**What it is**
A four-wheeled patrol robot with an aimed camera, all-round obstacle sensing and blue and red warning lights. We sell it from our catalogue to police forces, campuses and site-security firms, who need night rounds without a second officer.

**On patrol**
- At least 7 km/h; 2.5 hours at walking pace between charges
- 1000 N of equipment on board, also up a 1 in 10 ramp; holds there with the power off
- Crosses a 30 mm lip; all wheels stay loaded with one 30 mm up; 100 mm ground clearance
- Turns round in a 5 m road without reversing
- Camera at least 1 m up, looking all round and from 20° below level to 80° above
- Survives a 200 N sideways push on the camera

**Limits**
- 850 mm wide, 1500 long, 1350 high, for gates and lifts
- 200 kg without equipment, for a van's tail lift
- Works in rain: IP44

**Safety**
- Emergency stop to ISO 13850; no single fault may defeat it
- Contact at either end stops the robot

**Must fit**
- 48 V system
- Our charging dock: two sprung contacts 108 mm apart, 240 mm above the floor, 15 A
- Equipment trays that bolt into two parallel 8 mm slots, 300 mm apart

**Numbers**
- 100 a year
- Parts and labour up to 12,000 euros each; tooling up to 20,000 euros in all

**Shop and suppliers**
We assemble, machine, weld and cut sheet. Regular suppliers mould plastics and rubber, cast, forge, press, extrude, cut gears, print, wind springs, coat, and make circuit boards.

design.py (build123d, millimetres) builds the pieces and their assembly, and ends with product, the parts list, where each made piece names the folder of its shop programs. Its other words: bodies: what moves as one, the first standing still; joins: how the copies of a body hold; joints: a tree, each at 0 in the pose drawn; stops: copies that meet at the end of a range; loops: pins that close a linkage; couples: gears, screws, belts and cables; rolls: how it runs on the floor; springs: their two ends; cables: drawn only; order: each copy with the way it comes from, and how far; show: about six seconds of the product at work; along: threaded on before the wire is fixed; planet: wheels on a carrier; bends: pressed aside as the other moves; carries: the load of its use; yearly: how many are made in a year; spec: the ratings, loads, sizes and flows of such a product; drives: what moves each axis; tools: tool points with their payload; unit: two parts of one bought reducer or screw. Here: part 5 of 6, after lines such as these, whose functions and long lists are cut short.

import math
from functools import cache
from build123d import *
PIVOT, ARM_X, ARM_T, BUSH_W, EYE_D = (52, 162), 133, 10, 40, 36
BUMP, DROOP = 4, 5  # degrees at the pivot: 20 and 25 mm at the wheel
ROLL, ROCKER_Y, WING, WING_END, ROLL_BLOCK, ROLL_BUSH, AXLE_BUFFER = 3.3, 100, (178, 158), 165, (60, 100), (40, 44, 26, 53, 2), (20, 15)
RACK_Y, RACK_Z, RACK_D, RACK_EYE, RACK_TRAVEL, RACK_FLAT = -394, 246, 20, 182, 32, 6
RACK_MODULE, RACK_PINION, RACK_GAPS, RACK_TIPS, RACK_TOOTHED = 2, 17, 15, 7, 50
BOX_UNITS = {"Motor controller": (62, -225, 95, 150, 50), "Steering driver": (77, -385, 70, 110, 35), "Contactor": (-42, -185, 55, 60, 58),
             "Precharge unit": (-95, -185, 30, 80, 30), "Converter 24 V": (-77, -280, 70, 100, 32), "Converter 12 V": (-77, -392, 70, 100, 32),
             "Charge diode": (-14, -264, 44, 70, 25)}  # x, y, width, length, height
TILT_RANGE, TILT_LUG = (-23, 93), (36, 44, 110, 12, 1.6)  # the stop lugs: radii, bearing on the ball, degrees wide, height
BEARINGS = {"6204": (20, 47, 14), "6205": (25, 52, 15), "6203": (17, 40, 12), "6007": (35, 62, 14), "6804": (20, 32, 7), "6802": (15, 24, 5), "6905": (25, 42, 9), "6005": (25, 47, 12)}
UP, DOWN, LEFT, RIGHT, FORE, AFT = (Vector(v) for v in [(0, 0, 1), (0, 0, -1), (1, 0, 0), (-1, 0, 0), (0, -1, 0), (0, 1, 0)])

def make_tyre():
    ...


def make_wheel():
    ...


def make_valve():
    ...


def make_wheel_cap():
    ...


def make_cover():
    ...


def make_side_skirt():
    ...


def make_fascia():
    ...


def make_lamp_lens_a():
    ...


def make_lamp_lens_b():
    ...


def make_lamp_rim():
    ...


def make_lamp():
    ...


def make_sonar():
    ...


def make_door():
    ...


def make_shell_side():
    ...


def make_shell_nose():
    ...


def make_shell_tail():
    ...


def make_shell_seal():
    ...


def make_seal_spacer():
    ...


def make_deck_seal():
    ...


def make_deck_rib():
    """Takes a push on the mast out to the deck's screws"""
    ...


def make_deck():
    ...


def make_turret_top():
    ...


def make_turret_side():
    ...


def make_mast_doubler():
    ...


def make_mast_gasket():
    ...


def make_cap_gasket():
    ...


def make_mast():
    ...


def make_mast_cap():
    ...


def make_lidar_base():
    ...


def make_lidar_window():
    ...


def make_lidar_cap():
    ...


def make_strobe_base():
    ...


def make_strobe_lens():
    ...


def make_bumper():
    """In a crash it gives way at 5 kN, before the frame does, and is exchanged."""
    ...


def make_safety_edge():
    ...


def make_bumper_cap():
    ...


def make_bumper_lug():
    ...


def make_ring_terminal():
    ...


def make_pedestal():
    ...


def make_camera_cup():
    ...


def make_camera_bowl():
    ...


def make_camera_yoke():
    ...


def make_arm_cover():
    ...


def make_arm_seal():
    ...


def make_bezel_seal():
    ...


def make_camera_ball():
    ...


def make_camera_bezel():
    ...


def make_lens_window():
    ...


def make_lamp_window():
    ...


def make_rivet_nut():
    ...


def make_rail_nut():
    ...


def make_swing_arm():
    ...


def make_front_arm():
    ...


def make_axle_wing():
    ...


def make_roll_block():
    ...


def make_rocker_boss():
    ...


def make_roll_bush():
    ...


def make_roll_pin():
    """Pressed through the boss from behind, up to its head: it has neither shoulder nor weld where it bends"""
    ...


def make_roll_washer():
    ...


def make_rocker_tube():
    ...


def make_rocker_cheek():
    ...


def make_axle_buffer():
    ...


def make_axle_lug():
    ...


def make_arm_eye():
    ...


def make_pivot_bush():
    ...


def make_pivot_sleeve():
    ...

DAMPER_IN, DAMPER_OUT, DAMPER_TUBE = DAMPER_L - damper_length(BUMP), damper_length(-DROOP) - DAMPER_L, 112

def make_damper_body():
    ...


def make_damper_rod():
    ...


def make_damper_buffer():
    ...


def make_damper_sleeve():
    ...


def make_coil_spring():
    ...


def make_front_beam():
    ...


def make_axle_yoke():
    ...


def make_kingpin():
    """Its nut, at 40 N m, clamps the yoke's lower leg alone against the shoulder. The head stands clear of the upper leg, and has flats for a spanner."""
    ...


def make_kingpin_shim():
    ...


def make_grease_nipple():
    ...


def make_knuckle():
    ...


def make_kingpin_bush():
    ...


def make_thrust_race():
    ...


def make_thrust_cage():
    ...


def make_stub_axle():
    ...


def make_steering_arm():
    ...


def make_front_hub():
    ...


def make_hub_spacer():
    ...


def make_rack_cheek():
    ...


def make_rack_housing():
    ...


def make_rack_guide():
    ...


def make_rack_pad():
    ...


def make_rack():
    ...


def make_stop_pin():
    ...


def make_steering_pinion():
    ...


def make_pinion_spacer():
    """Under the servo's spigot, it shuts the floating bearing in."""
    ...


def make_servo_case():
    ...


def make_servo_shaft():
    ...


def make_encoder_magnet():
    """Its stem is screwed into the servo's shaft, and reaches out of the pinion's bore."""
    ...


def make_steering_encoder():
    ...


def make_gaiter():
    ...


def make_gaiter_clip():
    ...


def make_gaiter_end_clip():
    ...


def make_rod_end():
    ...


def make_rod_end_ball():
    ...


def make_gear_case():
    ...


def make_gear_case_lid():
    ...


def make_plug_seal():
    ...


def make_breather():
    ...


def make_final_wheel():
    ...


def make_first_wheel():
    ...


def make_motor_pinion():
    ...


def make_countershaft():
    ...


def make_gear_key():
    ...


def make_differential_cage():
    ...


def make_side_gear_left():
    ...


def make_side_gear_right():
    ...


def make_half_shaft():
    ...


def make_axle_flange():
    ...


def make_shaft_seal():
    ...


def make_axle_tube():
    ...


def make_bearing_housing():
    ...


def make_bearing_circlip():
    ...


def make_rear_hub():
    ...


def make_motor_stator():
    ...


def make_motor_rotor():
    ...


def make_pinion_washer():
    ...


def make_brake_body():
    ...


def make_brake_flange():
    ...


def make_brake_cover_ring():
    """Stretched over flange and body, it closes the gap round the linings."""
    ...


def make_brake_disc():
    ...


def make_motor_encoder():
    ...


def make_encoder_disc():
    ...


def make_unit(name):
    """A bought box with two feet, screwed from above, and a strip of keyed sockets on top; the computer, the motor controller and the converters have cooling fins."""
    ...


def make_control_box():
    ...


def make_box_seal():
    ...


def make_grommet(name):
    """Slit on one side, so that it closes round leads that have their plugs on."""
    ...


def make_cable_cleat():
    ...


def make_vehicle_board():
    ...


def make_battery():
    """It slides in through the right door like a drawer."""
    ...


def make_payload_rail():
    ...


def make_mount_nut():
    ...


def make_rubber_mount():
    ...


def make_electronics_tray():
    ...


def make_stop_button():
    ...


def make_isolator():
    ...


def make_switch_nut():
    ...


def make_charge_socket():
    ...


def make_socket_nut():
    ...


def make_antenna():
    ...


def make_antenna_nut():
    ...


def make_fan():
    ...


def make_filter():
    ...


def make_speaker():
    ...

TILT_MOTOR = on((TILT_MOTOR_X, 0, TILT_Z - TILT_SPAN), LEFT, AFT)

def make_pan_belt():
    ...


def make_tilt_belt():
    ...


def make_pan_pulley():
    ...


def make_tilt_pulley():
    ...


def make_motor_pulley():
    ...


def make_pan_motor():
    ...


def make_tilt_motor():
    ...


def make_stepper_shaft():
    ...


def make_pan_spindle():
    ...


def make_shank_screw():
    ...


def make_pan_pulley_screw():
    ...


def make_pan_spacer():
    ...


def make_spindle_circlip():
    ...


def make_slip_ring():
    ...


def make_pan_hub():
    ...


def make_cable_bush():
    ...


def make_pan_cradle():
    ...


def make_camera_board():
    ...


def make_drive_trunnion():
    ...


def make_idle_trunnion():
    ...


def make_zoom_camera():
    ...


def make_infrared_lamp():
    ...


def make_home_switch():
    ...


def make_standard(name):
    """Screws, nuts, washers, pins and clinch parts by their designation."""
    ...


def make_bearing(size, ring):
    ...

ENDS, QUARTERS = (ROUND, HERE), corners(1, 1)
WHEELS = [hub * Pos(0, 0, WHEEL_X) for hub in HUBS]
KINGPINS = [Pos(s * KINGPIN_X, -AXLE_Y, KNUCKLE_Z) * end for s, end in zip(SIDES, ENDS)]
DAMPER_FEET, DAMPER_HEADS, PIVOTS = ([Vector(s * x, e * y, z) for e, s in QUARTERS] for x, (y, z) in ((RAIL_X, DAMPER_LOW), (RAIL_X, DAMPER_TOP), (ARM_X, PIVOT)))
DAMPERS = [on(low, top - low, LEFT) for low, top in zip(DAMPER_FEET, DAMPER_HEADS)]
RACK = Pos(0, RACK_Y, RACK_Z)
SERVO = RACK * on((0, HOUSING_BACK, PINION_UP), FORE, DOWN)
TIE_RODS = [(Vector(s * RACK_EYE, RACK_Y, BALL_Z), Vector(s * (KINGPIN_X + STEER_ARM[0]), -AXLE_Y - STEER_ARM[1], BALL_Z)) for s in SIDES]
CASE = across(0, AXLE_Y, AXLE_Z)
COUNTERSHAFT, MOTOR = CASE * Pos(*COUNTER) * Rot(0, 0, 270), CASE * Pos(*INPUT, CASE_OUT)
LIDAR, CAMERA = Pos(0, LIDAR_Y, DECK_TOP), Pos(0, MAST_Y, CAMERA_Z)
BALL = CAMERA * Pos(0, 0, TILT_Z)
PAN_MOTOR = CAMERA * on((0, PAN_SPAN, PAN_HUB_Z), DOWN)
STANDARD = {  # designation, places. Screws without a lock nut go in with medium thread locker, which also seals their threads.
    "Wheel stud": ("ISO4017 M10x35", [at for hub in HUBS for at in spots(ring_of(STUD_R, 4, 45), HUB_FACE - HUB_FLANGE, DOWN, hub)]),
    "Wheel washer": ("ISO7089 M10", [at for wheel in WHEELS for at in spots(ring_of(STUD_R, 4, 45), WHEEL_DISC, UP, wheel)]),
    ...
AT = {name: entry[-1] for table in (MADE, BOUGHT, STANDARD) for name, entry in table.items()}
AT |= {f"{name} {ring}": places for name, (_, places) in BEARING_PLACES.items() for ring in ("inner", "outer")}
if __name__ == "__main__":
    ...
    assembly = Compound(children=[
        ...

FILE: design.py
        *[at * make_bumper() for at in AT["Bumper"]],  # Bumper
        *[at * make_bumper_lug() for at in AT["Bumper lug"]],  # Bumper lug
        *[at * make_swing_arm() for at in AT["Swing arm"]],  # Swing arm
        *[at * make_axle_lug() for at in AT["Axle lug"]],  # Axle lug
        *[at * make_arm_eye() for at in AT["Arm eye"]],  # Arm eye
        *[at * make_rocker_boss() for at in AT["Rocker boss"]],  # Rocker boss
        *[at * make_rocker_tube() for at in AT["Rocker tube"]],  # Rocker tube
        *[at * make_rocker_cheek() for at in AT["Rocker cheek"]],  # Rocker cheek
        *[at * make_roll_pin() for at in AT["Roll pin"]],  # Roll pin
        *[at * make_roll_block() for at in AT["Roll block"]],  # Roll block
        *[at * make_axle_wing() for at in AT["Axle wing"]],  # Axle wing
        *[at * make_front_arm() for at in AT["Front arm"]],  # Front arm
        *[at * make_front_beam() for at in AT["Front beam"]],  # Front beam
        *[at * make_axle_yoke() for at in AT["Axle yoke"]],  # Axle yoke
        *[at * make_rack_cheek() for at in AT["Rack cheek"]],  # Rack cheek
        *[at * make_kingpin() for at in AT["Kingpin"]],  # Kingpin
        *[at * make_knuckle() for at in AT["Knuckle"]],  # Knuckle
        *[at * make_stub_axle() for at in AT["Stub axle"]],  # Stub axle
        *[at * make_steering_arm() for at in AT["Steering arm"]],  # Steering arm
        *[at * make_front_hub() for at in AT["Front hub"]],  # Front hub
        *[at * make_hub_spacer() for at in AT["Hub spacer"]],  # Hub spacer
        *[at * make_rack_housing() for at in AT["Rack housing"]],  # Rack housing
        *[at * make_rack_guide() for at in AT["Rack guide"]],  # Rack guide
        *[at * make_rack() for at in AT["Rack"]],  # Rack
        *[at * make_steering_pinion() for at in AT["Steering pinion"]],  # Steering pinion
        *[at * make_pinion_spacer() for at in AT["Pinion spacer"]],  # Pinion spacer
        *[at * make_rack_pad() for at in AT["Rack pad"]],  # Rack pad
        *[at * make_gear_case() for at in AT["Gear case"]],  # Gear case
        *[at * make_gear_case_lid() for at in AT["Gear case lid"]],  # Gear case lid
        *[at * make_final_wheel() for at in AT["Final wheel"]],  # Final wheel
        *[at * make_countershaft() for at in AT["Countershaft"]],  # Countershaft
        *[at * make_first_wheel() for at in AT["First wheel"]],  # First wheel
        *[at * make_motor_pinion() for at in AT["Motor pinion"]],  # Motor pinion
        *[at * make_pinion_washer() for at in AT["Pinion washer"]],  # Pinion washer
        *[at * make_axle_flange() for at in AT["Axle flange"]],  # Axle flange
        *[at * make_axle_tube() for at in AT["Axle tube"]],  # Axle tube
        *[at * make_bearing_housing() for at in AT["Bearing housing"]],  # Bearing housing
        *[at * make_half_shaft() for at in AT["Half shaft"]],  # Half shaft
        *[at * make_rear_hub() for at in AT["Rear hub"]],  # Rear hub
        *[at * make_wheel() for at in AT["Wheel"]],  # Wheel
        *[at * make_wheel_cap() for at in AT["Wheel cap"]],  # Wheel cap
        *[at * make_control_box() for at in AT["Control box"]],  # Control box
        *[at * make_box_seal() for at in AT["Box seal"]],  # Box seal
        *[at * make_vehicle_board() for at in AT["Vehicle board"]],  # Vehicle board
        *[at * make_cover() for at in AT["Cover"]],  # Cover
        *[at * make_side_skirt() for at in AT["Side skirt"]],  # Side skirt
        *[at * make_fascia() for at in AT["Fascia"]],  # Fascia
        *[at * make_door() for at in AT["Door"]],  # Door
        *[at * make_lamp_lens_a() for at in AT["Lamp lens A"]],  # Lamp lens A
        *[at * make_lamp_lens_b() for at in AT["Lamp lens B"]],  # Lamp lens B
        *[at * make_lamp_rim() for at in AT["Lamp rim"]],  # Lamp rim
        *[at * make_payload_rail() for at in AT["Payload rail"]],  # Payload rail
        *[at * make_electronics_tray() for at in AT["Electronics tray"]],  # Electronics tray
        *[at * make_shell_seal() for at in AT["Shell seal"]],  # Shell seal
        *[at * make_shell_side() for at in AT["Shell side"]],  # Shell side
        *[at * make_shell_nose() for at in AT["Shell nose"]],  # Shell nose
        *[at * make_shell_tail() for at in AT["Shell tail"]],  # Shell tail
        *[at * make_deck() for at in AT["Deck"]],  # Deck
        *[at * make_deck_seal() for at in AT["Deck seal"]],  # Deck seal
        *[at * make_deck_rib() for at in AT["Deck rib"]],  # Deck rib
        *[at * make_turret_top() for at in AT["Turret top"]],  # Turret top
        *[at * make_turret_side() for at in AT["Turret side"]],  # Turret side
        *[at * make_mast_doubler() for at in AT["Mast doubler"]],  # Mast doubler
        *[at * make_mast_gasket() for at in AT["Mast gasket"]],  # Mast gasket
        *[at * make_mast() for at in AT["Mast"]],  # Mast
        *[at * make_cap_gasket() for at in AT["Cap gasket"]],  # Cap gasket
        *[at * make_mast_cap() for at in AT["Mast cap"]],  # Mast cap
        *[at * make_pedestal() for at in AT["Pedestal"]],  # Pedestal
        *[at * make_camera_cup() for at in AT["Camera cup"]],  # Camera cup
        *[at * make_camera_bowl() for at in AT["Camera bowl"]],  # Camera bowl
        *[at * make_pan_spindle() for at in AT["Pan spindle"]],  # Pan spindle
        *[at * make_pan_hub() for at in AT["Pan hub"]],  # Pan hub
        *[at * make_pan_spacer() for at in AT["Pan spacer"]],  # Pan spacer
        *[at * make_pan_cradle() for at in AT["Pan cradle"]],  # Pan cradle
        *[at * make_camera_board() for at in AT["Camera board"]],  # Camera board
        *[at * make_camera_yoke() for at in AT["Camera yoke"]],  # Camera yoke
        *[at * make_arm_cover() for at in AT["Arm cover"]],  # Arm cover
        *[at * make_arm_seal() for at in AT["Arm seal"]],  # Arm seal
        *[at * make_camera_ball() for at in AT["Camera ball"]],  # Camera ball
        *[at * make_camera_bezel() for at in AT["Camera bezel"]],  # Camera bezel
        *[at * make_bezel_seal() for at in AT["Bezel seal"]],  # Bezel seal
        *[at * make_lens_window() for at in AT["Lens window"]],  # Lens window
        *[at * make_lamp_window() for at in AT["Lamp window"]],  # Lamp window
        *[at * make_drive_trunnion() for at in AT["Drive trunnion"]],  # Drive trunnion
        *[at * make_idle_trunnion() for at in AT["Idle trunnion"]],  # Idle trunnion
        *[at * make_tyre() for at in AT["Tyre"]],  # Tyre
        *[at * make_valve() for at in AT["Valve"]],  # Valve
        *[at * make_safety_edge() for at in AT["Safety edge"]],  # Safety edge
        *[at * make_bumper_cap() for at in AT["Bumper cap"]],  # Bumper cap
        *[at * make_ring_terminal() for at in AT["Ring terminal"]],  # Ring terminal
        *[at * make_roll_bush() for at in AT["Roll bush"]],  # Roll bush
        *[at * make_roll_washer() for at in AT["Roll washer"]],  # Roll washer
        *[at * make_axle_buffer() for at in AT["Axle buffer"]],  # Axle buffer
        *[at * make_pivot_bush() for at in AT["Pivot bush"]],  # Pivot bush
        *[at * make_pivot_sleeve() for at in AT["Pivot sleeve"]],  # Pivot sleeve
        *[at * make_damper_body() for at in AT["Damper body"]],  # Damper body
        *[at * make_damper_rod() for at in AT["Damper rod"]],  # Damper rod
        *[at * make_damper_buffer() for at in AT["Damper buffer"]],  # Damper buffer
        *[at * make_damper_sleeve() for at in AT["Damper sleeve"]],  # Damper sleeve
        *[at * make_coil_spring() for at in AT["Coil spring"]],  # Coil spring
        *[at * make_kingpin_bush() for at in AT["Kingpin bush"]],  # Kingpin bush
        *[at * make_thrust_race() for at in AT["Thrust race"]],  # Thrust race
        *[at * make_thrust_cage() for at in AT["Thrust cage"]],  # Thrust cage
        *[at * make_kingpin_shim() for at in AT["Kingpin shim"]],  # Kingpin shim
        *[at * make_grease_nipple() for at in AT["Grease nipple"]],  # Grease nipple
        *[at * make_servo_case() for at in AT["Servo case"]],  # Servo case
        *[at * make_servo_shaft() for at in AT["Servo shaft"]],  # Servo shaft
        *[at * make_steering_encoder() for at in AT["Steering encoder"]],  # Steering encoder
        *[at * make_encoder_magnet() for at in AT["Encoder magnet"]],  # Encoder magnet
        *[at * make_gaiter() for at in AT["Gaiter"]],  # Gaiter
        *[at * make_gaiter_clip() for at in AT["Gaiter clip"]],  # Gaiter clip
        *[at * make_gaiter_end_clip() for at in AT["Gaiter end clip"]],  # Gaiter end clip
        *[at * make_rod_end() for at in AT["Rod end"]],  # Rod end
        *[at * make_rod_end_ball() for at in AT["Rod end ball"]],  # Rod end ball
        *[at * make_differential_cage() for at in AT["Differential cage"]],  # Differential cage
        *[at * make_side_gear_right() for at in AT["Side gear right"]],  # Side gear right
        *[at * make_side_gear_left() for at in AT["Side gear left"]],  # Side gear left
        *[at * make_gear_key() for at in AT["Gear key"]],  # Gear key
        *[at * make_shaft_seal() for at in AT["Shaft seal"]],  # Shaft seal
        *[at * make_bearing_circlip() for at in AT["Bearing circlip"]],  # Bearing circlip
        *[at * make_motor_stator() for at in AT["Motor stator"]],  # Motor stator
        *[at * make_motor_rotor() for at in AT["Motor rotor"]],  # Motor rotor
        *[at * make_brake_body() for at in AT["Brake body"]],  # Brake body
        *[at * make_brake_disc() for at in AT["Brake disc"]],  # Brake disc
        *[at * make_brake_flange() for at in AT["Brake flange"]],  # Brake flange
        *[at * make_brake_cover_ring() for at in AT["Brake cover ring"]],  # Brake cover ring
        *[at * make_motor_encoder() for at in AT["Motor encoder"]],  # Motor encoder
        *[at * make_encoder_disc() for at in AT["Encoder disc"]],  # Encoder disc
        *[at * make_battery() for at in AT["Battery"]],  # Battery
        *[at * make_unit("Motor controller") for at in AT["Motor controller"]],  # Motor controller
        *[at * make_unit("Steering driver") for at in AT["Steering driver"]],  # Steering driver
        *[at * make_unit("Contactor") for at in AT["Contactor"]],  # Contactor
        *[at * make_unit("Precharge unit") for at in AT["Precharge unit"]],  # Precharge unit
        *[at * make_unit("Converter 24 V") for at in AT["Converter 24 V"]],  # Converter 24 V
        *[at * make_unit("Converter 12 V") for at in AT["Converter 12 V"]],  # Converter 12 V
        *[at * make_unit("Charge diode") for at in AT["Charge diode"]],  # Charge diode
        *[at * make_unit("Computer") for at in AT["Computer"]],  # Computer
        *[at * make_unit("Network switch") for at in AT["Network switch"]],  # Network switch
        *[at * make_unit("Router") for at in AT["Router"]],  # Router
        *[at * make_unit("Inertial unit") for at in AT["Inertial unit"]],  # Inertial unit
        *[at * make_unit("Distributor") for at in AT["Distributor"]],  # Distributor
        *[at * make_unit("Radio receiver") for at in AT["Radio receiver"]],  # Radio receiver
        *[at * make_unit("Fuse holder") for at in AT["Fuse holder"]],  # Fuse holder
        *[at * make_grommet("Power grommet") for at in AT["Power grommet"]],  # Power grommet
        *[at * make_grommet("Motor grommet") for at in AT["Motor grommet"]],  # Motor grommet
        *[at * make_grommet("Twin grommet") for at in AT["Twin grommet"]],  # Twin grommet
        *[at * make_grommet("Steering grommet") for at in AT["Steering grommet"]],  # Steering grommet
        *[at * make_grommet("Battery grommet") for at in AT["Battery grommet"]],  # Battery grommet
        *[at * make_grommet("Charge grommet") for at in AT["Charge grommet"]],  # Charge grommet
        *[at * make_grommet("Lidar grommet") for at in AT["Lidar grommet"]],  # Lidar grommet
        *[at * make_grommet("Cover grommet") for at in AT["Cover grommet"]],  # Cover grommet
        *[at * make_rivet_nut() for at in AT["Rivet nut"]],  # Rivet nut
        *[at * make_cable_cleat() for at in AT["Cable cleat"]],  # Cable cleat
        *[at * make_cable_bush() for at in AT["Cable bush"]],  # Cable bush
        *[at * make_seal_spacer() for at in AT["Seal spacer"]],  # Seal spacer
        *[at * make_stop_pin() for at in AT["Stop pin"]],  # Stop pin
        *[at * make_plug_seal() for at in AT["Plug seal"]],  # Plug seal
        *[at * make_breather() for at in AT["Breather"]],  # Breather
        *[at * make_filter() for at in AT["Filter"]],  # Filter
        *[at * make_isolator() for at in AT["Isolator"]],  # Isolator
        *[at * make_stop_button() for at in AT["Stop button"]],  # Stop button
        *[at * make_switch_nut() for at in AT["Switch nut"]],  # Switch nut
        *[at * make_charge_socket() for at in AT["Charge socket"]],  # Charge socket
        *[at * make_socket_nut() for at in AT["Socket nut"]],  # Socket nut
        *[at * make_fan() for at in AT["Fan"]],  # Fan
        *[at * make_speaker() for at in AT["Speaker"]],  # Speaker
        *[at * make_lamp() for at in AT["Lamp"]],  # Lamp
        *[at * make_sonar() for at in AT["Sonar"]],  # Sonar
        *[at * make_rail_nut() for at in AT["Rail nut"]],  # Rail nut
        *[at * make_mount_nut() for at in AT["Mount nut"]],  # Mount nut
        *[at * make_rubber_mount() for at in AT["Rubber mount"]],  # Rubber mount
        *[at * make_strobe_base() for at in AT["Strobe base"]],  # Strobe base
        *[at * make_strobe_lens() for at in AT["Strobe lens blue"]],  # Strobe lens blue
        *[at * make_strobe_lens() for at in AT["Strobe lens red"]],  # Strobe lens red
        *[at * make_lidar_base() for at in AT["Lidar base"]],  # Lidar base
        *[at * make_lidar_window() for at in AT["Lidar window"]],  # Lidar window
        *[at * make_lidar_cap() for at in AT["Lidar cap"]],  # Lidar cap
        *[at * make_antenna() for at in AT["Antenna"]],  # Antenna
        *[at * make_antenna_nut() for at in AT["Antenna nut"]],  # Antenna nut
        *[at * make_slip_ring() for at in AT["Slip ring"]],  # Slip ring
        *[at * make_spindle_circlip() for at in AT["Spindle circlip"]],  # Spindle circlip
        *[at * make_shank_screw() for at in AT["Shank screw"]],  # Shank screw
        *[at * make_pan_pulley_screw() for at in AT["Pan pulley screw"]],  # Pan pulley screw
        *[at * make_pan_motor() for at in AT["Pan motor"]],  # Pan motor
        *[at * make_stepper_shaft() for at in AT["Pan motor shaft"]],  # Pan motor shaft
        *[at * make_tilt_motor() for at in AT["Tilt motor"]],  # Tilt motor
        *[at * make_stepper_shaft() for at in AT["Tilt motor shaft"]],  # Tilt motor shaft
        *[at * make_pan_pulley() for at in AT["Pan pulley"]],  # Pan pulley
        *[at * make_tilt_pulley() for at in AT["Tilt pulley"]],  # Tilt pulley
        *[at * make_motor_pulley() for at in AT["Motor pulley"]],  # Motor pulley
        *[at * make_pan_belt() for at in AT["Pan belt"]],  # Pan belt
        *[at * make_tilt_belt() for at in AT["Tilt belt"]],  # Tilt belt
        *[at * make_zoom_camera() for at in AT["Zoom camera"]],  # Zoom camera
        *[at * make_infrared_lamp() for at in AT["Infrared lamp"]],  # Infrared lamp
        *[at * make_home_switch() for at in AT["Home switch"]],  # Home switch
        *[at * make_standard(STANDARD["Wheel stud"][0]) for at in AT["Wheel stud"]],  # Wheel stud
        *[at * make_standard(STANDARD["Wheel washer"][0]) for at in AT["Wheel washer"]],  # Wheel washer
        *[at * make_standard(STANDARD["Wheel nut"][0]) for at in AT["Wheel nut"]],  # Wheel nut
        *[at * make_standard(STANDARD["Axle washer"][0]) for at in AT["Axle washer"]],  # Axle washer
        *[at * make_standard(STANDARD["Axle nut"][0]) for at in AT["Axle nut"]],  # Axle nut
        *[at * make_standard(STANDARD["Kingpin washer"][0]) for at in AT["Kingpin washer"]],  # Kingpin washer
        *[at * make_standard(STANDARD["Kingpin nut"][0]) for at in AT["Kingpin nut"]],  # Kingpin nut
        *[at * make_standard(STANDARD["Pivot bolt"][0]) for at in AT["Pivot bolt"]],  # Pivot bolt
        *[at * make_standard(STANDARD["Pivot nut"][0]) for at in AT["Pivot nut"]],  # Pivot nut
        *[at * make_standard(STANDARD["Damper foot bolt"][0]) for at in AT["Damper foot bolt"]],  # Damper foot bolt
        *[at * make_standard(STANDARD["Damper head bolt"][0]) for at in AT["Damper head bolt"]],  # Damper head bolt
        *[at * make_standard(STANDARD["Damper nut"][0]) for at in AT["Damper nut"]],  # Damper nut
        *[at * make_standard(STANDARD["Housing screw"][0]) for at in AT["Housing screw"]],  # Housing screw
        *[at * make_standard(STANDARD["Pad screw"][0]) for at in AT["Pad screw"]],  # Pad screw
        *[at * make_standard(STANDARD["Pad lock nut"][0]) for at in AT["Pad lock nut"]],  # Pad lock nut
        *[at * make_standard(STANDARD["Servo screw"][0]) for at in AT["Servo screw"]],  # Servo screw
        *[at * make_standard(STANDARD["Steering encoder screw"][0]) for at in AT["Steering encoder screw"]],  # Steering encoder screw
        *[at * make_standard(STANDARD["Tie rod"][0]) for at in AT["Tie rod"]],  # Tie rod
        *[at * make_standard(STANDARD["Jam nut"][0]) for at in AT["Jam nut"]],  # Jam nut
        *[at * make_standard(STANDARD["Ball washer"][0]) for at in AT["Ball washer"]],  # Ball washer
        *[at * make_standard(STANDARD["Inner ball bolt"][0]) for at in AT["Inner ball bolt"]],  # Inner ball bolt
        *[at * make_standard(STANDARD["Outer ball bolt"][0]) for at in AT["Outer ball bolt"]],  # Outer ball bolt
        *[at * make_standard(STANDARD["Case screw"][0]) for at in AT["Case screw"]],  # Case screw
        *[at * make_standard(STANDARD["Case dowel"][0]) for at in AT["Case dowel"]],  # Case dowel
        *[at * make_standard(STANDARD["Drain plug"][0]) for at in AT["Drain plug"]],  # Drain plug
        *[at * make_standard(STANDARD["Level plug"][0]) for at in AT["Level plug"]],  # Level plug
        *[at * make_standard(STANDARD["Flange dowel"][0]) for at in AT["Flange dowel"]],  # Flange dowel
        *[at * make_standard(STANDARD["O-ring"][0]) for at in AT["O-ring"]],  # O-ring
        *[at * make_standard(STANDARD["Panel ring"][0]) for at in AT["Panel ring"]],  # Panel ring
        *[at * make_standard(STANDARD["Vent ring"][0]) for at in AT["Vent ring"]],  # Vent ring
        *[at * make_standard(STANDARD["Brake ring"][0]) for at in AT["Brake ring"]],  # Brake ring
        *[at * make_standard(STANDARD["Lidar ring"][0]) for at in AT["Lidar ring"]],  # Lidar ring
        *[at * make_standard(STANDARD["Encoder ring"][0]) for at in AT["Encoder ring"]],  # Encoder ring
        *[at * make_standard(STANDARD["Trunnion ring"][0]) for at in AT["Trunnion ring"]],  # Trunnion ring
        *[at * make_standard(STANDARD["Final wheel screw"][0]) for at in AT["Final wheel screw"]],  # Final wheel screw
        *[at * make_standard(STANDARD["Flange bolt"][0]) for at in AT["Flange bolt"]],  # Flange bolt
        *[at * make_standard(STANDARD["Motor screw"][0]) for at in AT["Motor screw"]],  # Motor screw
        *[at * make_standard(STANDARD["Pinion screw"][0]) for at in AT["Pinion screw"]],  # Pinion screw
        *[at * make_standard(STANDARD["Brake screw"][0]) for at in AT["Brake screw"]],  # Brake screw
        *[at * make_standard(STANDARD["Motor encoder screw"][0]) for at in AT["Motor encoder screw"]],  # Motor encoder screw
        *[at * make_standard(STANDARD["Bumper bolt"][0]) for at in AT["Bumper bolt"]],  # Bumper bolt
        *[at * make_standard(STANDARD["Dock nut"][0]) for at in AT["Dock nut"]],  # Dock nut
        *[at * make_standard(STANDARD["Ledge nut"][0]) for at in AT["Ledge nut"]],  # Ledge nut
        *[at * make_standard(STANDARD["Ledge screw"][0]) for at in AT["Ledge screw"]],  # Ledge screw
        *[at * make_standard(STANDARD["Dock screw"][0]) for at in AT["Dock screw"]],  # Dock screw
        *[at * make_standard(STANDARD["Strip screw"][0]) for at in AT["Strip screw"]],  # Strip screw
        *[at * make_standard(STANDARD["Terminal washer"][0]) for at in AT["Terminal washer"]],  # Terminal washer
        *[at * make_standard(STANDARD["Terminal screw"][0]) for at in AT["Terminal screw"]],  # Terminal screw
        *[at * make_standard(STANDARD["Nose screw"][0]) for at in AT["Nose screw"]],  # Nose screw
        *[at * make_standard(STANDARD["Battery screw"][0]) for at in AT["Battery screw"]],  # Battery screw
        *[at * make_standard(STANDARD["Box screw"][0]) for at in AT["Box screw"]],  # Box screw
        *[at * make_standard(STANDARD["Cleat screw"][0]) for at in AT["Cleat screw"]],  # Cleat screw
        *[at * make_standard(STANDARD["Box unit nut"][0]) for at in AT["Box unit nut"]],  # Box unit nut
        *[at * make_standard(STANDARD["Box unit screw"][0]) for at in AT["Box unit screw"]],  # Box unit screw
        *[at * make_standard(STANDARD["Tray unit nut"][0]) for at in AT["Tray unit nut"]],  # Tray unit nut
        *[at * make_standard(STANDARD["Tray unit screw"][0]) for at in AT["Tray unit screw"]],  # Tray unit screw
        *[at * make_standard(STANDARD["Door unit nut"][0]) for at in AT["Door unit nut"]],  # Door unit nut
        *[at * make_standard(STANDARD["Door unit screw"][0]) for at in AT["Door unit screw"]],  # Door unit screw
        *[at * make_standard(STANDARD["Standoff"][0]) for at in AT["Standoff"]],  # Standoff
        *[at * make_standard(STANDARD["Board screw"][0]) for at in AT["Board screw"]],  # Board screw
        *[at * make_standard(STANDARD["Rail bolt"][0]) for at in AT["Rail bolt"]],  # Rail bolt

        *[at * make_standard(STANDARD["Door stud"][0]) for at in AT["Door stud"]],  # Door stud
        *[at * make_standard(STANDARD["Door screw"][0]) for at in AT["Door screw"]],  # Door screw
        *[at * make_standard(STANDARD["Tray screw"][0]) for at in AT["Tray screw"]],  # Tray screw
        *[at * make_standard(STANDARD["Shell nut"][0]) for at in AT["Shell nut"]],  # Shell nut
        *[at * make_standard(STANDARD["Shell screw"][0]) for at in AT["Shell screw"]],  # Shell screw
        *[at * make_standard(STANDARD["Strobe nut"][0]) for at in AT["Strobe nut"]],  # Strobe nut
        *[at * make_standard(STANDARD["Strobe screw"][0]) for at in AT["Strobe screw"]],  # Strobe screw
        *[at * make_standard(STANDARD["Sealing washer"][0]) for at in AT["Sealing washer"]],  # Sealing washer
        *[at * make_standard(STANDARD["Fan screw"][0]) for at in AT["Fan screw"]],  # Fan screw
        *[at * make_standard(STANDARD["Panel screw"][0]) for at in AT["Panel screw"]],  # Panel screw
        *[at * make_standard(STANDARD["Panel lock nut"][0]) for at in AT["Panel lock nut"]],  # Panel lock nut
        *[at * make_standard(STANDARD["Deck nut"][0]) for at in AT["Deck nut"]],  # Deck nut
        *[at * make_standard(STANDARD["Deck end nut"][0]) for at in AT["Deck end nut"]],  # Deck end nut
        *[at * make_standard(STANDARD["Deck washer"][0]) for at in AT["Deck washer"]],  # Deck washer
        *[at * make_standard(STANDARD["Mast washer"][0]) for at in AT["Mast washer"]],  # Mast washer
        *[at * make_standard(STANDARD["Cap washer"][0]) for at in AT["Cap washer"]],  # Cap washer
        *[at * make_standard(STANDARD["Deck screw"][0]) for at in AT["Deck screw"]],  # Deck screw
        *[at * make_standard(STANDARD["Lidar screw"][0]) for at in AT["Lidar screw"]],  # Lidar screw
        *[at * make_standard(STANDARD["Mast screw"][0]) for at in AT["Mast screw"]],  # Mast screw
        *[at * make_standard(STANDARD["Mast cap screw"][0]) for at in AT["Mast cap screw"]],  # Mast cap screw
        *[at * make_standard(STANDARD["Pedestal ring"][0]) for at in AT["Pedestal ring"]],  # Pedestal ring
        *[at * make_standard(STANDARD["Pedestal washer"][0]) for at in AT["Pedestal washer"]],  # Pedestal washer
        *[at * make_standard(STANDARD["Pedestal screw"][0]) for at in AT["Pedestal screw"]],  # Pedestal screw
        *[at * make_standard(STANDARD["Neck screw"][0]) for at in AT["Neck screw"]],  # Neck screw
        *[at * make_standard(STANDARD["Bowl insert"][0]) for at in AT["Bowl insert"]],  # Bowl insert
        *[at * make_standard(STANDARD["Bowl screw"][0]) for at in AT["Bowl screw"]],  # Bowl screw
        *[at * make_standard(STANDARD["Arm cover insert"][0]) for at in AT["Arm cover insert"]],  # Arm cover insert
        *[at * make_standard(STANDARD["Arm cover screw"][0]) for at in AT["Arm cover screw"]],  # Arm cover screw
        *[at * make_standard(STANDARD["Bezel screw"][0]) for at in AT["Bezel screw"]],  # Bezel screw
        *[at * make_standard(STANDARD["Cradle screw"][0]) for at in AT["Cradle screw"]],  # Cradle screw
        *[at * make_standard(STANDARD["Yoke washer"][0]) for at in AT["Yoke washer"]],  # Yoke washer
        *[at * make_standard(STANDARD["Yoke screw"][0]) for at in AT["Yoke screw"]],  # Yoke screw
        *[at * make_standard(STANDARD["Stepper washer"][0]) for at in AT["Stepper washer"]],  # Stepper washer
        *[at * make_standard(STANDARD["Stepper screw"][0]) for at in AT["Stepper screw"]],  # Stepper screw
        *[at * make_standard(STANDARD["Pulley screw"][0]) for at in AT["Pulley screw"]],  # Pulley screw
        *[at * make_standard(STANDARD["Trunnion washer"][0]) for at in AT["Trunnion washer"]],  # Trunnion washer
        *[at * make_standard(STANDARD["Trunnion screw"][0]) for at in AT["Trunnion screw"]],  # Trunnion screw
        *[at * make_standard(STANDARD["Zoom washer"][0]) for at in AT["Zoom washer"]],  # Zoom washer
        *[at * make_standard(STANDARD["Zoom screw"][0]) for at in AT["Zoom screw"]],  # Zoom screw
        *[at * make_standard(STANDARD["Home magnet"][0]) for at in AT["Home magnet"]],  # Home magnet
        *[at * make_bearing("6204", "inner") for at in AT["Hub bearing inner"]],  # Hub bearing inner
        *[at * make_bearing("6204", "outer") for at in AT["Hub bearing outer"]],  # Hub bearing outer
        *[at * make_bearing("6205", "inner") for at in AT["Wheel bearing inner"]],  # Wheel bearing inner
        *[at * make_bearing("6205", "outer") for at in AT["Wheel bearing outer"]],  # Wheel bearing outer
        *[at * make_bearing("6007", "inner") for at in AT["Cage bearing inner"]],  # Cage bearing inner
        *[at * make_bearing("6007", "outer") for at in AT["Cage bearing outer"]],  # Cage bearing outer
        *[at * make_bearing("6203", "inner") for at in AT["Counter bearing inner"]],  # Counter bearing inner
        *[at * make_bearing("6203", "outer") for at in AT["Counter bearing outer"]],  # Counter bearing outer
        *[at * make_bearing("6005", "inner") for at in AT["Pinion bearing inner"]],  # Pinion bearing inner
        *[at * make_bearing("6005", "outer") for at in AT["Pinion bearing outer"]],  # Pinion bearing outer
        *[at * make_bearing("6905", "inner") for at in AT["Nose bearing inner"]],  # Nose bearing inner
        *[at * make_bearing("6905", "outer") for at in AT["Nose bearing outer"]],  # Nose bearing outer
        *[at * make_bearing("6804", "inner") for at in AT["Pan bearing inner"]],  # Pan bearing inner
        *[at * make_bearing("6804", "outer") for at in AT["Pan bearing outer"]],  # Pan bearing outer
        *[at * make_bearing("6802", "inner") for at in AT["Tilt bearing inner"]],  # Tilt bearing inner
        *[at * make_bearing("6802", "outer") for at in AT["Tilt bearing outer"]],  # Tilt bearing outer
    ])


# ---------------------------------------------------------------- the product

def each(*names):
    """All copies of these pieces."""
    return [f"{name}-{k + 1}" for name in names for k in range(len(AT[name]))]


def nth(name, *numbers):
    return [f"{name}-{k}" for k in numbers]


def share(k, parts, *names):
    """The k-th of so many equal shares of each piece's copies, counted from 0."""
    return [copy for name in names for size in [len(AT[name]) // parts] for copy in each(name)[k * size:(k + 1) * size]]


def place(copy):
    name, _, k = copy.rpartition("-")
    return AT[name][int(k) - 1]


def axis_of(copy):
    return Plane(place(copy)).z_dir


def put(copies, way=None, travel=60, **more):
    """Steps for copies that come from one way, or else each along its own z."""
    copies, batches = [copies] if isinstance(copies, str) else copies, {}
    if way is not None:
        return [{"put": copies, "from": list(way), "travel": travel, **more}]
    for copy in copies:
        batches.setdefault(tuple(round(v, 4) + 0 for v in axis_of(copy)), []).append(copy)
    return [{"put": batch, "from": list(way), "travel": travel} for way, batch in batches.items()]


def screw(*names, only=None):
    """Screws and nuts go in along their own axes."""
    return [step for name in names for size in [STANDARD[name][0].partition("x")[2]]
            for step in put([c for c in each(name) if not only or int(c.rpartition("-")[2]) in only], travel=float(size or 22) + 4)]


def tuck(copies, travel, aside):
    """Steps for copies that are brought in sideways, then go home along their own z."""
    return [{"put": [copy], "path": [list(axis_of(copy) * travel), list(aside(place(copy).position))]} for copy in copies]


def sideways(by):
    return lambda p: LEFT * math.copysign(1, p.X) * by


def group(name, first, steps, way=None, travel=60, **more):
    built = [{"group": name, "steps": [{"put": first if isinstance(first, list) else [first]}, *steps]}]
    return built + ([{"put": ["@" + name], **({"from": list(way), "travel": travel} if way is not None else {}), **more}] if way is not None or more else [])


def rings(name, *numbers):
    return nth(name + " inner", *numbers) + nth(name + " outer", *numbers)


def joined(how, firsts, seconds):
    """Each of firsts to its share of seconds, or the other way round."""
    firsts, seconds = ([v] if isinstance(v, str) else v for v in (firsts, seconds))
    count = max(len(firsts), len(seconds))
    return [[firsts[k * len(firsts) // count], seconds[k * len(seconds) // count], how] for k in range(count)]


def hinge(name, parent, at, axis, **more):
    return {"name": name, "type": "hinge", "on": parent, "moves": name, "at": list(at.position if isinstance(at, Location) else at), "axis": list(axis), **more}


CORNER, SIDE = ["front right", "front left", "rear right", "rear left"], ["right", "left"]
AXLE = ["front axle", "front axle", "rear axle", "rear axle"]
RACK_RATIO = math.pi * RACK_MODULE * RACK_PINION / 360
STEER = RACK_TRAVEL / RACK_RATIO

axle_half = lambda k: share(k, 2, "Axle lug", "Damper foot bolt") + nth("Damper sleeve", 2 * k + 1, 2 * k + 2) + nth("Damper nut", 2 * k + 1, 2 * k + 2)
wheel = lambda k: share(k, 4, "Wheel", "Tyre", "Valve", "Wheel cap", "Wheel stud", "Wheel washer", "Wheel nut")
BODIES = {
    "frame": each("Frame rail"),
    "rocker": each("Rocker boss", "Rocker tube", "Rocker cheek", "Roll pin", "Roll washer") + share(0, 2, "Arm eye", "Pivot bush") + ["Axle nut-5"],
    "front axle": each("Front beam", "Axle yoke", "Rack cheek", "Kingpin", "Thrust race", "Rack housing", "Rack guide", "Gaiter", "Gaiter clip", "Housing screw", "Servo case", "Servo screw", "Steering encoder", "Steering encoder screw")
    + each("Front arm", "Axle wing", "Roll block", "Roll bush", "Kingpin shim", "Kingpin washer", "Kingpin nut", "Pinion bearing outer", "Nose bearing outer", "Pinion spacer", "Rack pad", "Pad screw", "Pad lock nut") + axle_half(0),
    "steering": each("Servo shaft", "Steering pinion", "Pinion bearing inner", "Nose bearing inner", "Encoder magnet"),
    "rack": each("Rack", "Stop pin", "Gaiter end clip", "Inner ball bolt") + nth("Rod end ball", 1, 3) + nth("Ball washer", 1, 3),
    **{f"{side} knuckle": share(k, 2, "Knuckle", "Stub axle", "Steering arm", "Kingpin bush", "Grease nipple", "Thrust cage", "Hub bearing inner", "Hub spacer", "Outer ball bolt")
       + [f"Rod end ball-{2 * k + 2}", f"Ball washer-{2 * k + 2}", f"Axle washer-{k + 1}", f"Axle nut-{k + 1}"] for k, side in enumerate(SIDE)},
    **{f"{side} tie rod": share(k, 2, "Tie rod", "Rod end", "Jam nut") for k, side in enumerate(SIDE)},
    **{f"front {side} wheel": wheel(k) + share(k, 2, "Front hub", "Hub bearing outer") for k, side in enumerate(SIDE)},
    "rear axle": each("Gear case", "Gear case lid", "Case screw", "Case dowel", "Drain plug", "Breather", "Plug seal", "O-ring", "Axle flange", "Axle tube", "Bearing housing", "Flange bolt", "Shaft seal", "Bearing circlip", "Wheel bearing outer",
                      "Cage bearing outer", "Counter bearing outer", "Motor stator", "Motor screw", "Brake body", "Brake screw", "Motor encoder", "Motor encoder screw",
                      "Swing arm", "Level plug", "Flange dowel", "Brake flange", "Brake cover ring", "Brake ring", "Encoder ring") + share(1, 2, "Arm eye", "Pivot bush") + axle_half(1),
    "drive": each("Differential cage", "Final wheel", "Final wheel screw", "Cage bearing inner"),
    "countershaft": each("Countershaft", "First wheel", "Gear key", "Counter bearing inner"),
    "motor": each("Motor rotor", "Motor pinion", "Pinion washer", "Pinion screw", "Brake disc", "Encoder disc"),
    **{f"rear {side} wheel": wheel(k + 2) + share(k, 2, "Rear hub", "Half shaft", "Wheel bearing inner") + [f"Side gear {side}-1", f"Axle washer-{k + 3}", f"Axle nut-{k + 3}"] for k, side in enumerate(SIDE)},
    **{f"{corner} damper": share(k, 4, "Damper body", "Coil spring") for k, corner in enumerate(CORNER)},
    **{f"{corner} damper rod": share(k, 4, "Damper rod", "Damper buffer") for k, corner in enumerate(CORNER)},
    "pan": each("Pan hub", "Pan bearing outer", "Pan cradle", "Cradle screw", "Pan motor", "Tilt motor", "Stepper washer", "Stepper screw", "Camera board", "Home switch", "Camera yoke", "Yoke screw", "Yoke washer", "Arm seal",
                "Arm cover", "Arm cover insert", "Arm cover screw", "Cable bush", "Tilt bearing outer", "Pan belt", "Tilt belt") + nth("Standoff", 5, 6) + nth("Board screw", 5, 6),
    "pan motor": ["Pan motor shaft-1", "Motor pulley-1", "Pulley screw-2"],
    "tilt motor": ["Tilt motor shaft-1", "Motor pulley-2", "Pulley screw-3"],
    "tilt": each("Camera ball", "Camera bezel", "Bezel screw", "Lens window", "Lamp window", "Infrared lamp", "Zoom camera", "Zoom screw", "Drive trunnion", "Idle trunnion", "Trunnion screw", "Tilt bearing inner", "Tilt pulley")
    + each("Bezel seal", "Trunnion ring", "Trunnion washer", "Zoom washer") + ["Pulley screw-1", "Home magnet-2"],
}

JOINTS = [
    *[hinge(name, "frame", (0, e * PIVOT[0], PIVOT[1]), LEFT * e, range=[-DROOP, BUMP], moves=body) for name, body, e in (("front axle", "rocker", -1), ("rear axle", "rear axle", 1))],
    hinge("axle roll", "rocker", AT["Roll block"][0], FORE, range=[-ROLL, ROLL], moves="front axle"),
    *[hinge(f"{corner} damper", axle, foot, LEFT, **({"type": "ball", "range": [-8, 8]} if axle == "front axle" else {})) for corner, axle, foot in zip(CORNER, AXLE, DAMPER_FEET)],
    *[{**hinge(f"{corner} damper rod", f"{corner} damper", at, Plane(at).z_dir), "type": "slide", "range": [-DAMPER_IN, DAMPER_OUT]} for corner, at in zip(CORNER, DAMPERS)],
    hinge("steering", "front axle", SERVO, FORE, range=[-STEER, STEER]),
    {**hinge("rack", "front axle", RACK, LEFT), "type": "slide", "range": [-RACK_TRAVEL, RACK_TRAVEL]},  # the controller's limits; the stop pins stand 2 beyond
    *[hinge(f"{side} knuckle", "front axle", at, UP) for side, at in zip(SIDE, KINGPINS)],
    *[hinge(f"{side} tie rod", "rack", inner, UP) for side, (inner, _) in zip(SIDE, TIE_RODS)],  # ball joints that move in one plane
    *[hinge(f"{corner} wheel", parent, at, LEFT) for corner, parent, at in zip(CORNER, ["right knuckle", "left knuckle", *AXLE[2:]], WHEELS)],
    hinge("drive", "rear axle", CASE, LEFT), hinge("countershaft", "rear axle", COUNTERSHAFT, LEFT), hinge("motor", "rear axle", MOTOR, LEFT),
    hinge("pan", "frame", CAMERA, UP, range=[-180, 180]), hinge("pan motor", "pan", PAN_MOTOR, UP),
    hinge("tilt", "pan", BALL, RIGHT, range=list(TILT_RANGE)), hinge("tilt motor", "pan", CAMERA * TILT_MOTOR, RIGHT),
]

BOX_GROMMETS = each("Power grommet", "Motor grommet", "Twin grommet", "Steering grommet", "Battery grommet", "Charge grommet")
JOINS = [  # steel is MIG welded, aluminium TIG welded; seams that show are ground flush, and their beads are left out
    *[j for k in (1, 2) for j in joined("weld", f"Frame rail-{k}", each("Cross tube") + share(k - 1, 2, "Outrigger") + nth("Post", k, k + 2) + nth("Damper lug", 2 * k - 1, 2 * k, 2 * k + 3, 2 * k + 4) + [f"Front hanger-{k}", f"Rear hanger-{k}"])
      + joined("weld", f"Sill-{k}", nth("Post", k, k + 2) + ["Keel-1", "Battery tray-1"])],
    *joined("weld", "Keel-1", each("Pivot lug")), *joined("weld", "Nose plate-1", each("Front hanger")), *joined("weld", "Tail plate-1", each("Rear hanger")),
    *joined("weld", "Dock beam-1", each("Front hanger", "Dock box")), *joined("weld", each("Bumper"), each("Bumper lug")),
    *joined("weld", "Cross tube-1", each("Front hanger")), *joined("weld", "Cross tube-4", each("Rear hanger")), ["Battery tray-1", "Battery stop-1", "weld"],
    *joined("weld", "Front beam-1", each("Axle yoke", "Rack cheek", "Front arm") + share(0, 2, "Axle lug")), *joined("weld", each("Front arm"), each("Axle wing")), *joined("weld", "Roll block-1", each("Axle wing")),
    *joined("weld", "Rocker boss-1", each("Rocker tube")), *joined("weld", each("Rocker tube"), each("Rocker cheek")), *joined("weld", each("Rocker cheek", "Swing arm"), each("Arm eye")),
    *[j for name in ("Axle flange", "Bearing housing", "Swing arm", "Axle lug") for j in joined("weld", each("Axle tube"), each(name)[-2:])],
    *joined("weld", each("Knuckle"), each("Stub axle")), *joined("weld", each("Knuckle"), each("Steering arm")),
    *joined("weld", "Cover-1", each("Fascia", "Side skirt")), *[[a, b, "weld"] for a in each("Fascia") for b in each("Side skirt")],
    *joined("weld", "Shell nose-1", each("Shell side")), *joined("weld", "Shell tail-1", each("Shell side")),
    *joined("weld", "Turret top-1", each("Turret side", "Mast doubler")), *joined("weld", "Deck-1", each("Turret top", "Turret side", "Deck rib")),
    # Rings that turn under their load are pressed; the others slide into place between shoulders.
    *[j for seat, part in [("Arm eye", "Pivot bush"), ("Knuckle", "Kingpin bush"), ("Front hub", "Hub bearing outer"), ("Rack housing", "Rack guide"), ("Rack", "Stop pin"), ("Axle flange", "Shaft seal"),
                           ("Wheel", "Wheel cap"), ("Gear case", "Case dowel"), ("Differential cage", "Cage bearing inner"), ("Countershaft", "Counter bearing inner"), ("Half shaft", "Wheel bearing inner"),
                           ("Pan hub", "Pan bearing outer"), ("Pan hub", "Cable bush"), ("Roll block", "Roll bush"), ("Rocker boss", "Roll pin"), ("Countershaft", "First wheel"),
                           ("Steering pinion", "Pinion bearing inner"), ("Steering pinion", "Nose bearing inner"), ("Rack housing", "Nose bearing outer")] for j in joined("press", each(seat), each(part))],
    *joined("press", ["Gear case lid-1", "Gear case-1"], each("Cage bearing outer")),  # a push fit in H7; their own balls keep them on their shoulders
    *joined("press", ["Gear case lid-1", "Gear case-1"], each("Flange dowel")),
    # Rubber that is stretched over its seat or pulled into it
    *[j for seat, part in [("Wheel", "Tyre"), ("Wheel", "Valve"), ("Bumper", "Bumper cap"), ("Rack guide", "Gaiter")] for j in joined("press", each(seat), each(part))],
    # Self-clinching parts, whose undercut the sheet flows into, and knurled inserts, which are set hot
    *[j for seat, part in [("Dock box", "Dock nut"), ("Dock box", "Ledge nut"), ("Battery tray", "Door unit nut"), ("Control box", "Box unit nut"), ("Electronics tray", "Tray unit nut"), ("Door", "Door stud"), ("Shell side", "Shell nut"), ("Shell side", "Deck nut"),
                           ("Shell nose", "Strobe nut"), ("Camera bowl", "Bowl insert"), ("Camera yoke", "Arm cover insert")] for j in joined("press", each(seat), each(part))],
    *joined("press", each("Shell nose", "Shell tail"), each("Deck end nut")), *joined("press", "Control box-1", nth("Standoff", 1, 2, 3, 4)), *joined("press", "Pan cradle-1", nth("Standoff", 5, 6)),
    *joined("crimp", nth("Cross tube", 1, 1, 2, 2) + 4 * ["Keel-1"] + ["Cross tube-3", "Post-1", "Post-3"] + each("Sill"), each("Rivet nut")), *joined("crimp", each("Frame rail"), each("Rail nut")),
    *joined("glue", each("Bumper"), each("Safety edge")), *joined("glue", each("Lamp lens A"), nth("Lamp rim", 2, 4)), *joined("glue", each("Lamp lens B"), nth("Lamp rim", 1, 3)),
    *joined("clamp", each("Gaiter clip"), each("Gaiter")),
    *joined("snap", each("Fascia"), each("Sonar")), *joined("snap", each("Bearing housing"), each("Bearing circlip")), ["Pan spindle-1", "Spindle circlip-1", "snap"],
    *joined("snap", "Control box-1", BOX_GROMMETS), ["Turret top-1", "Lidar grommet-1", "snap"], *joined("snap", "Cover-1", each("Cover grommet")), ["Cover-1", "Box seal-1", "glue"],
    *joined("glue", each("Fascia"), each("Lamp lens A")), *joined("glue", each("Fascia"), each("Lamp lens B")), *joined("glue", each("Lamp lens A"), nth("Lamp", 2, 4)), *joined("glue", each("Lamp lens B"), nth("Lamp", 1, 3)),
    *joined("glue", "Camera bezel-1", each("Lens window", "Lamp window", "Infrared lamp")), *joined("glue", "Camera yoke-1", each("Tilt bearing outer")), ["Pan spindle-1", "Slip ring-1", "glue"],
    *joined("glue", "Strobe base-1", each("Strobe lens blue", "Strobe lens red")), ["Motor rotor-1", "Encoder disc-1", "glue"],
    *joined("glue", ["Pan cradle-1", "Camera yoke-1"], each("Home switch")), *joined("glue", ["Pan pulley-1", "Camera ball-1"], each("Home magnet")),
]


def both(steps):
    """The steps for the right side, then for the left: k counts from 1, way points outward."""
    return [step for k, way in ((1, RIGHT), (2, LEFT)) for step in steps(k, way)]


def arm(k, way):
    return group(f"arm {k}", f"Swing arm-{k}", put(f"Arm eye-{k + 2}", way, 40), way, 200) + put(f"Axle lug-{k + 2}", way, 170)


FRAME_ORDER = [
    {"put": ["Keel-1"]}, *put(each("Pivot lug"), DOWN), *put(each("Sill"), UP), *put("Battery tray-1", UP), *put("Battery stop-1", UP, 150), *screw("Door unit nut"), *put(each("Post"), UP, 200), *put(each("Frame rail"), UP),
    *put(each("Cross tube"), UP), *put(each("Outrigger"), UP), *put(each("Damper lug"), DOWN, 40), *put(each("Front hanger", "Rear hanger"), DOWN),
    *put("Dock beam-1", FORE, 120), *put("Nose plate-1", FORE), *put("Tail plate-1", AFT), *group("dock box", "Dock box-1", screw("Dock nut", "Ledge nut", "Ledge screw"), FORE, 120),
    *put(each("Rivet nut", "Rail nut"), travel=18), *put(each("Cable cleat", "Axle buffer"), travel=20), *put("Fuse holder-1", UP, 150), *screw("Cleat screw", "Door unit screw", "Nose screw"),
    *group("contacts", "Dock plate-1", put(each("Dock strip"), FORE) + screw("Strip screw") + put(each("Ring terminal"), travel=15) + screw("Terminal washer", "Terminal screw"), FORE),
    *screw("Dock screw"), *put("Isolator-1", AFT), *put("Switch nut-1", FORE, 50),
]

COVER_ORDER = [
    *group("control box", "Control box-1", [*put(nth("Standoff", 1, 2, 3, 4) + each("Box unit nut"), DOWN, 12), *put(each(*BOX_UNITS), UP, 130), *screw("Box unit screw"), *put("Vehicle board-1", UP, 130),
                                            *screw("Board screw", only=range(1, 5))], UP, 140), *screw("Box screw"), *put(BOX_GROMMETS, travel=8),
    *group("cover", "Cover-1", [*both(lambda k, way: put(f"Side skirt-{k}", way)), *put("Fascia-1", FORE), *put("Fascia-2", AFT), *put(each("Sonar"), travel=30), *put(each("Cover grommet"), UP, 10), *put("Box seal-1", DOWN, 130),
                                *[step for k, way in ((1, AFT), (2, FORE)) for step in put([f"Lamp lens A-{k}", f"Lamp lens B-{k}"], way, 20) + put(share(k - 1, 2, "Lamp"), way, 20) + put(share(k - 1, 2, "Lamp rim"), -way, 10)]], UP, 150),
    *both(lambda k, way: group(f"{SIDE[k - 1]} payload rail", f"Payload rail-{k}", put(share(k - 1, 2, "Mount nut"), AFT, 800), UP)),
    *screw("Rail bolt"), *put("Battery-1", RIGHT, 520), *screw("Battery screw"),
]

FRONT_AXLE_ORDER = group("front axle", "Front beam-1", [
    *both(lambda k, way: put(f"Rack cheek-{k}", way, 200) + put(f"Front arm-{k}", way, 200) + put(f"Axle lug-{k}", way, 170) + put(f"Axle yoke-{k}", way) + put(f"Axle wing-{k}", way, 150)),
    *put("Roll block-1", DOWN), *put(each("Roll bush"), travel=30),
    *group("rocker", "Rocker boss-1", [*both(lambda k, way: put(f"Rocker tube-{k}", way) + put(f"Rocker cheek-{k}", way) + put(f"Arm eye-{k}", way, 40)), *put("Roll pin-1", AFT, 200),
                                       *both(lambda k, way: put([f"Pivot bush-{k}", f"Pivot sleeve-{k}"], way, 45))], AFT, 140),
    *put("Roll washer-1", travel=30), *put("Axle nut-5", travel=30),
    *put("Rack housing-1", FORE, 90), *screw("Housing screw"), *put(each("Rack guide")), *put(rings("Nose bearing", 1), AFT), *put("Rack-1", LEFT, 420), *put(each("Stop pin"), UP, 35),
    *put(each("Gaiter clip"), travel=150), *put(each("Gaiter"), travel=150), *put(each("Gaiter end clip"), travel=70),
    *group("pinion", "Steering pinion-1", put(rings("Pinion bearing", 1), AFT, 20), AFT), *put("Pinion spacer-1", AFT, 15), *put("Rack pad-1", DOWN, 35), *screw("Pad screw", "Pad lock nut"),
    # The mesh is packed with grease. Servo and encoder are bedded on flange sealant, which is not drawn
    *put(["Servo case-1", "Servo shaft-1"], AFT, 45), *screw("Servo screw"), *put("Encoder magnet-1", FORE, 35), *put("Steering encoder-1"), *screw("Steering encoder screw"),
    *both(lambda k, way: [
        *group(f"{SIDE[k - 1]} knuckle", f"Knuckle-{k}", [*put(f"Stub axle-{k}", way), *put(f"Steering arm-{k}", FORE), *put(f"Kingpin bush-{2 * k - 1}", DOWN, 25), *put(f"Kingpin bush-{2 * k}", UP, 25),
                                                          *put([f"Thrust race-{2 * k - 1}", f"Thrust cage-{2 * k - 1}"], DOWN), *put([f"Thrust race-{2 * k}", f"Thrust cage-{2 * k}"], UP), *put(f"Grease nipple-{k}", travel=10)], way, 70),
        *put(share(k - 1, 2, "Kingpin shim"), way, 45), *put(f"Kingpin-{k}", UP, 150), *screw("Kingpin washer", "Kingpin nut", only=[k]),
        *group(f"{SIDE[k - 1]} front hub", f"Front hub-{k}", [*put(rings("Hub bearing", 2 * k - 1), -way, 25), *put(f"Hub spacer-{k}", way), *put(rings("Hub bearing", 2 * k), way, 25), *put(share(k - 1, 4, "Wheel stud"))], way, 90),
        *put(f"Axle washer-{k}"), *put(f"Axle nut-{k}"),
        *group(f"{SIDE[k - 1]} tie rod", f"Tie rod-{k}", [step for n in (2 * k - 1, 2 * k) for step in put(f"Jam nut-{n}", axis_of(f"Rod end-{n}"), 25) + put([f"Rod end-{n}", f"Rod end ball-{n}"], travel=20)], DOWN, 50),
        *put(share(k - 1, 2, "Ball washer"), FORE, 30)]),
    *screw("Inner ball bolt", "Outer ball bolt")], DOWN, 400)

REAR_AXLE_ORDER = group("rear axle", "Gear case lid-1", [
    *group("differential", each("Differential cage", "Side gear left", "Side gear right"), [*put("Final wheel-1", LEFT, 80), *screw("Final wheel screw"), *put(rings("Cage bearing", 1))], LEFT, 100),
    # The countershaft gets both its bearings on the press. It is lowered beside the final wheel, moved into mesh, and slid into its seat.
    *group("countershaft", "Countershaft-1", [*put("Gear key-1", DOWN, 15), *put("First wheel-1", LEFT, 40), *put(rings("Counter bearing", 2), LEFT, 20), *put(rings("Counter bearing", 1), RIGHT, 20)],
           path=[list(LEFT * (BEARINGS["6203"][2] + 1)), list(UP * 12), list(LEFT * 100)]),
    *put(rings("Cage bearing", 2), LEFT, 20),  # an anvil stands under the cage, through the lid's pilot bore
    # The parting is sealed with anaerobic flange sealant, and 0.75 l of gear oil goes in by the breather's hole, up to the level plug, where the first wheel dips 9 deep; neither is drawn
    *group("gear case", "Gear case-1", put(each("Case dowel"), RIGHT, 25), LEFT, 70), *screw("Case screw"), *put(each("Plug seal", "O-ring"), travel=10), *screw("Drain plug", "Level plug", "Flange dowel"), *put("Breather-1", travel=16),
    *both(lambda k, way: [
        *group(f"{SIDE[k - 1]} axle tube", f"Axle tube-{k}", [*put(f"Axle flange-{k}", -way), *arm(k, way), *put(f"Bearing housing-{k}", way), *put(f"Shaft seal-{k}", -way, 15),
                                                              *put([f"Pivot bush-{k + 2}", f"Pivot sleeve-{k + 2}"], way, 45)], way, 30),
        *put(share(k - 1, 2, "Flange bolt"), travel=24),
        *group(f"{SIDE[k - 1]} half shaft", f"Half shaft-{k}", put(rings("Wheel bearing", k), travel=95), way, 300), *put(f"Bearing circlip-{k}", travel=80),
        *group(f"{SIDE[k - 1]} rear hub", f"Rear hub-{k}", put(share(k + 1, 4, "Wheel stud")), way, 80), *put(f"Axle washer-{k + 2}"), *put(f"Axle nut-{k + 2}")]),
    *group("motor", ["Motor stator-1", "Motor rotor-1"], [*put("Motor pinion-1", RIGHT, 25), *put("Pinion washer-1", RIGHT), *screw("Pinion screw"), *put("Brake ring-1", LEFT),
                                                          *put(each("Brake flange", "Brake body", "Brake disc", "Brake cover ring"), LEFT, 70), *screw("Brake screw"), *put("Encoder ring-1", LEFT),
                                                          *put(["Motor encoder-1", "Encoder disc-1"], LEFT, 20), *screw("Motor encoder screw")], LEFT, 60), *screw("Motor screw")], DOWN, 400)

SUSPENSION_ORDER = [
    *screw("Pivot bolt", "Pivot nut"),
    *[{"put": share(k, 4, "Damper body", "Damper rod", "Damper buffer", "Coil spring") + nth("Damper sleeve", k + 1, k + 5), "path": [list(Plane(at).y_dir * -40 * e), [250 * s, 0, 0]]}
      for k, (at, (e, s)) in enumerate(zip(DAMPERS, QUARTERS))],
    *screw("Damper foot bolt", "Damper head bolt", "Damper nut"),
]

HEAD_ORDER = [  # the endless belts are laid over their pulleys with the motors slid in
    *put("Slip ring-1", UP, 30), *put("Pan pulley-1"), *put("Home magnet-1"), *put("Pan pulley screw-1", travel=12),
    *group("cradle", "Pan cradle-1", [*put(nth("Standoff", 5, 6), DOWN, 12), *put("Home switch-1"), *put(["Pan motor-1", "Pan motor shaft-1"], UP), *put(["Tilt motor-1", "Tilt motor shaft-1"], RIGHT, 30),
                                      *put(each("Stepper washer"), travel=20), *screw("Stepper screw"),
                                      *group("pan hub", "Pan hub-1", [*put(rings("Pan bearing", 1), DOWN, 12), *put("Pan spacer-1", UP, 35), *put(rings("Pan bearing", 2), UP, 25), *put("Cable bush-1", travel=12)], UP),
                                      *screw("Cradle screw"),
                                      *put("Motor pulley-1", DOWN, 25), *put("Motor pulley-2", LEFT, 25), *screw("Pulley screw", only=[2, 3]), *put("Camera board-1"), *screw("Board screw", only=[5, 6])], UP, 90),
    {"put": ["Pan belt-1"], "in_place": "wound"}, *put("Spindle circlip-1", UP, 20),
    *group("yoke", "Camera yoke-1", put(each("Arm cover insert"), travel=10) + put(rings("Tilt bearing", 1), travel=15) + put(rings("Tilt bearing", 2), travel=15) + put("Home switch-2", travel=15), UP, 90),
    *screw("Yoke washer", "Yoke screw"),
    *group("ball", "Camera ball-1", [*put("Home magnet-2", travel=10), *put("Zoom camera-1", FORE, 90), *screw("Zoom washer", "Zoom screw"), *put("Bezel seal-1"),
                                     *group("bezel", "Camera bezel-1", put(each("Lens window", "Lamp window"), FORE, 10) + put("Infrared lamp-1", AFT, 35), FORE), *screw("Bezel screw")], UP, 160),
    *both(lambda k, way: group(f"trunnion {k}", each("Idle trunnion", "Drive trunnion")[k - 1], put(f"Trunnion ring-{k}", -way, 12), way, 35)),
    *screw("Trunnion washer", "Trunnion screw"), *put("Tilt pulley-1", travel=25), *screw("Pulley screw", only=[1]), {"put": ["Tilt belt-1"], "in_place": "wound"},
    *both(lambda k, way: put(f"Arm seal-{k}", way, 30) + put(f"Arm cover-{k}", way, 30)), *screw("Arm cover screw"),
]

DECK_ORDER = [
    *put(each("Deck rib"), DOWN), *group("turret", "Turret top-1", put("Mast doubler-1", DOWN, 130) + both(lambda k, way: put(f"Turret side-{k}", way)), UP), *put("Lidar grommet-1", travel=8),
    *put("Mast gasket-1"), *put(each("Mast washer")), *put("Mast-1"), *put(each("Mast screw"), travel=150), *put("Cap gasket-1"), *put(each("Cap washer")), *put("Mast cap-1"), *screw("Mast cap screw"),
    *put("Pedestal ring-1"), *put("Pedestal-1"), *screw("Pedestal washer", "Pedestal screw"), *put("Camera cup-1", UP, 80), *screw("Neck screw"), *group("bowl", "Camera bowl-1", put(each("Bowl insert"), travel=10), UP, 80), *screw("Bowl screw"),
    *group("head", "Pan spindle-1", HEAD_ORDER, UP, 180), *put(each("Shank screw"), travel=24),
    *put("Lidar ring-1"), *put(each("Lidar base", "Lidar window", "Lidar cap")), *screw("Lidar screw"), *put("Panel ring-4"), *put("Antenna-1"), *put("Antenna nut-1", DOWN, 20),
]
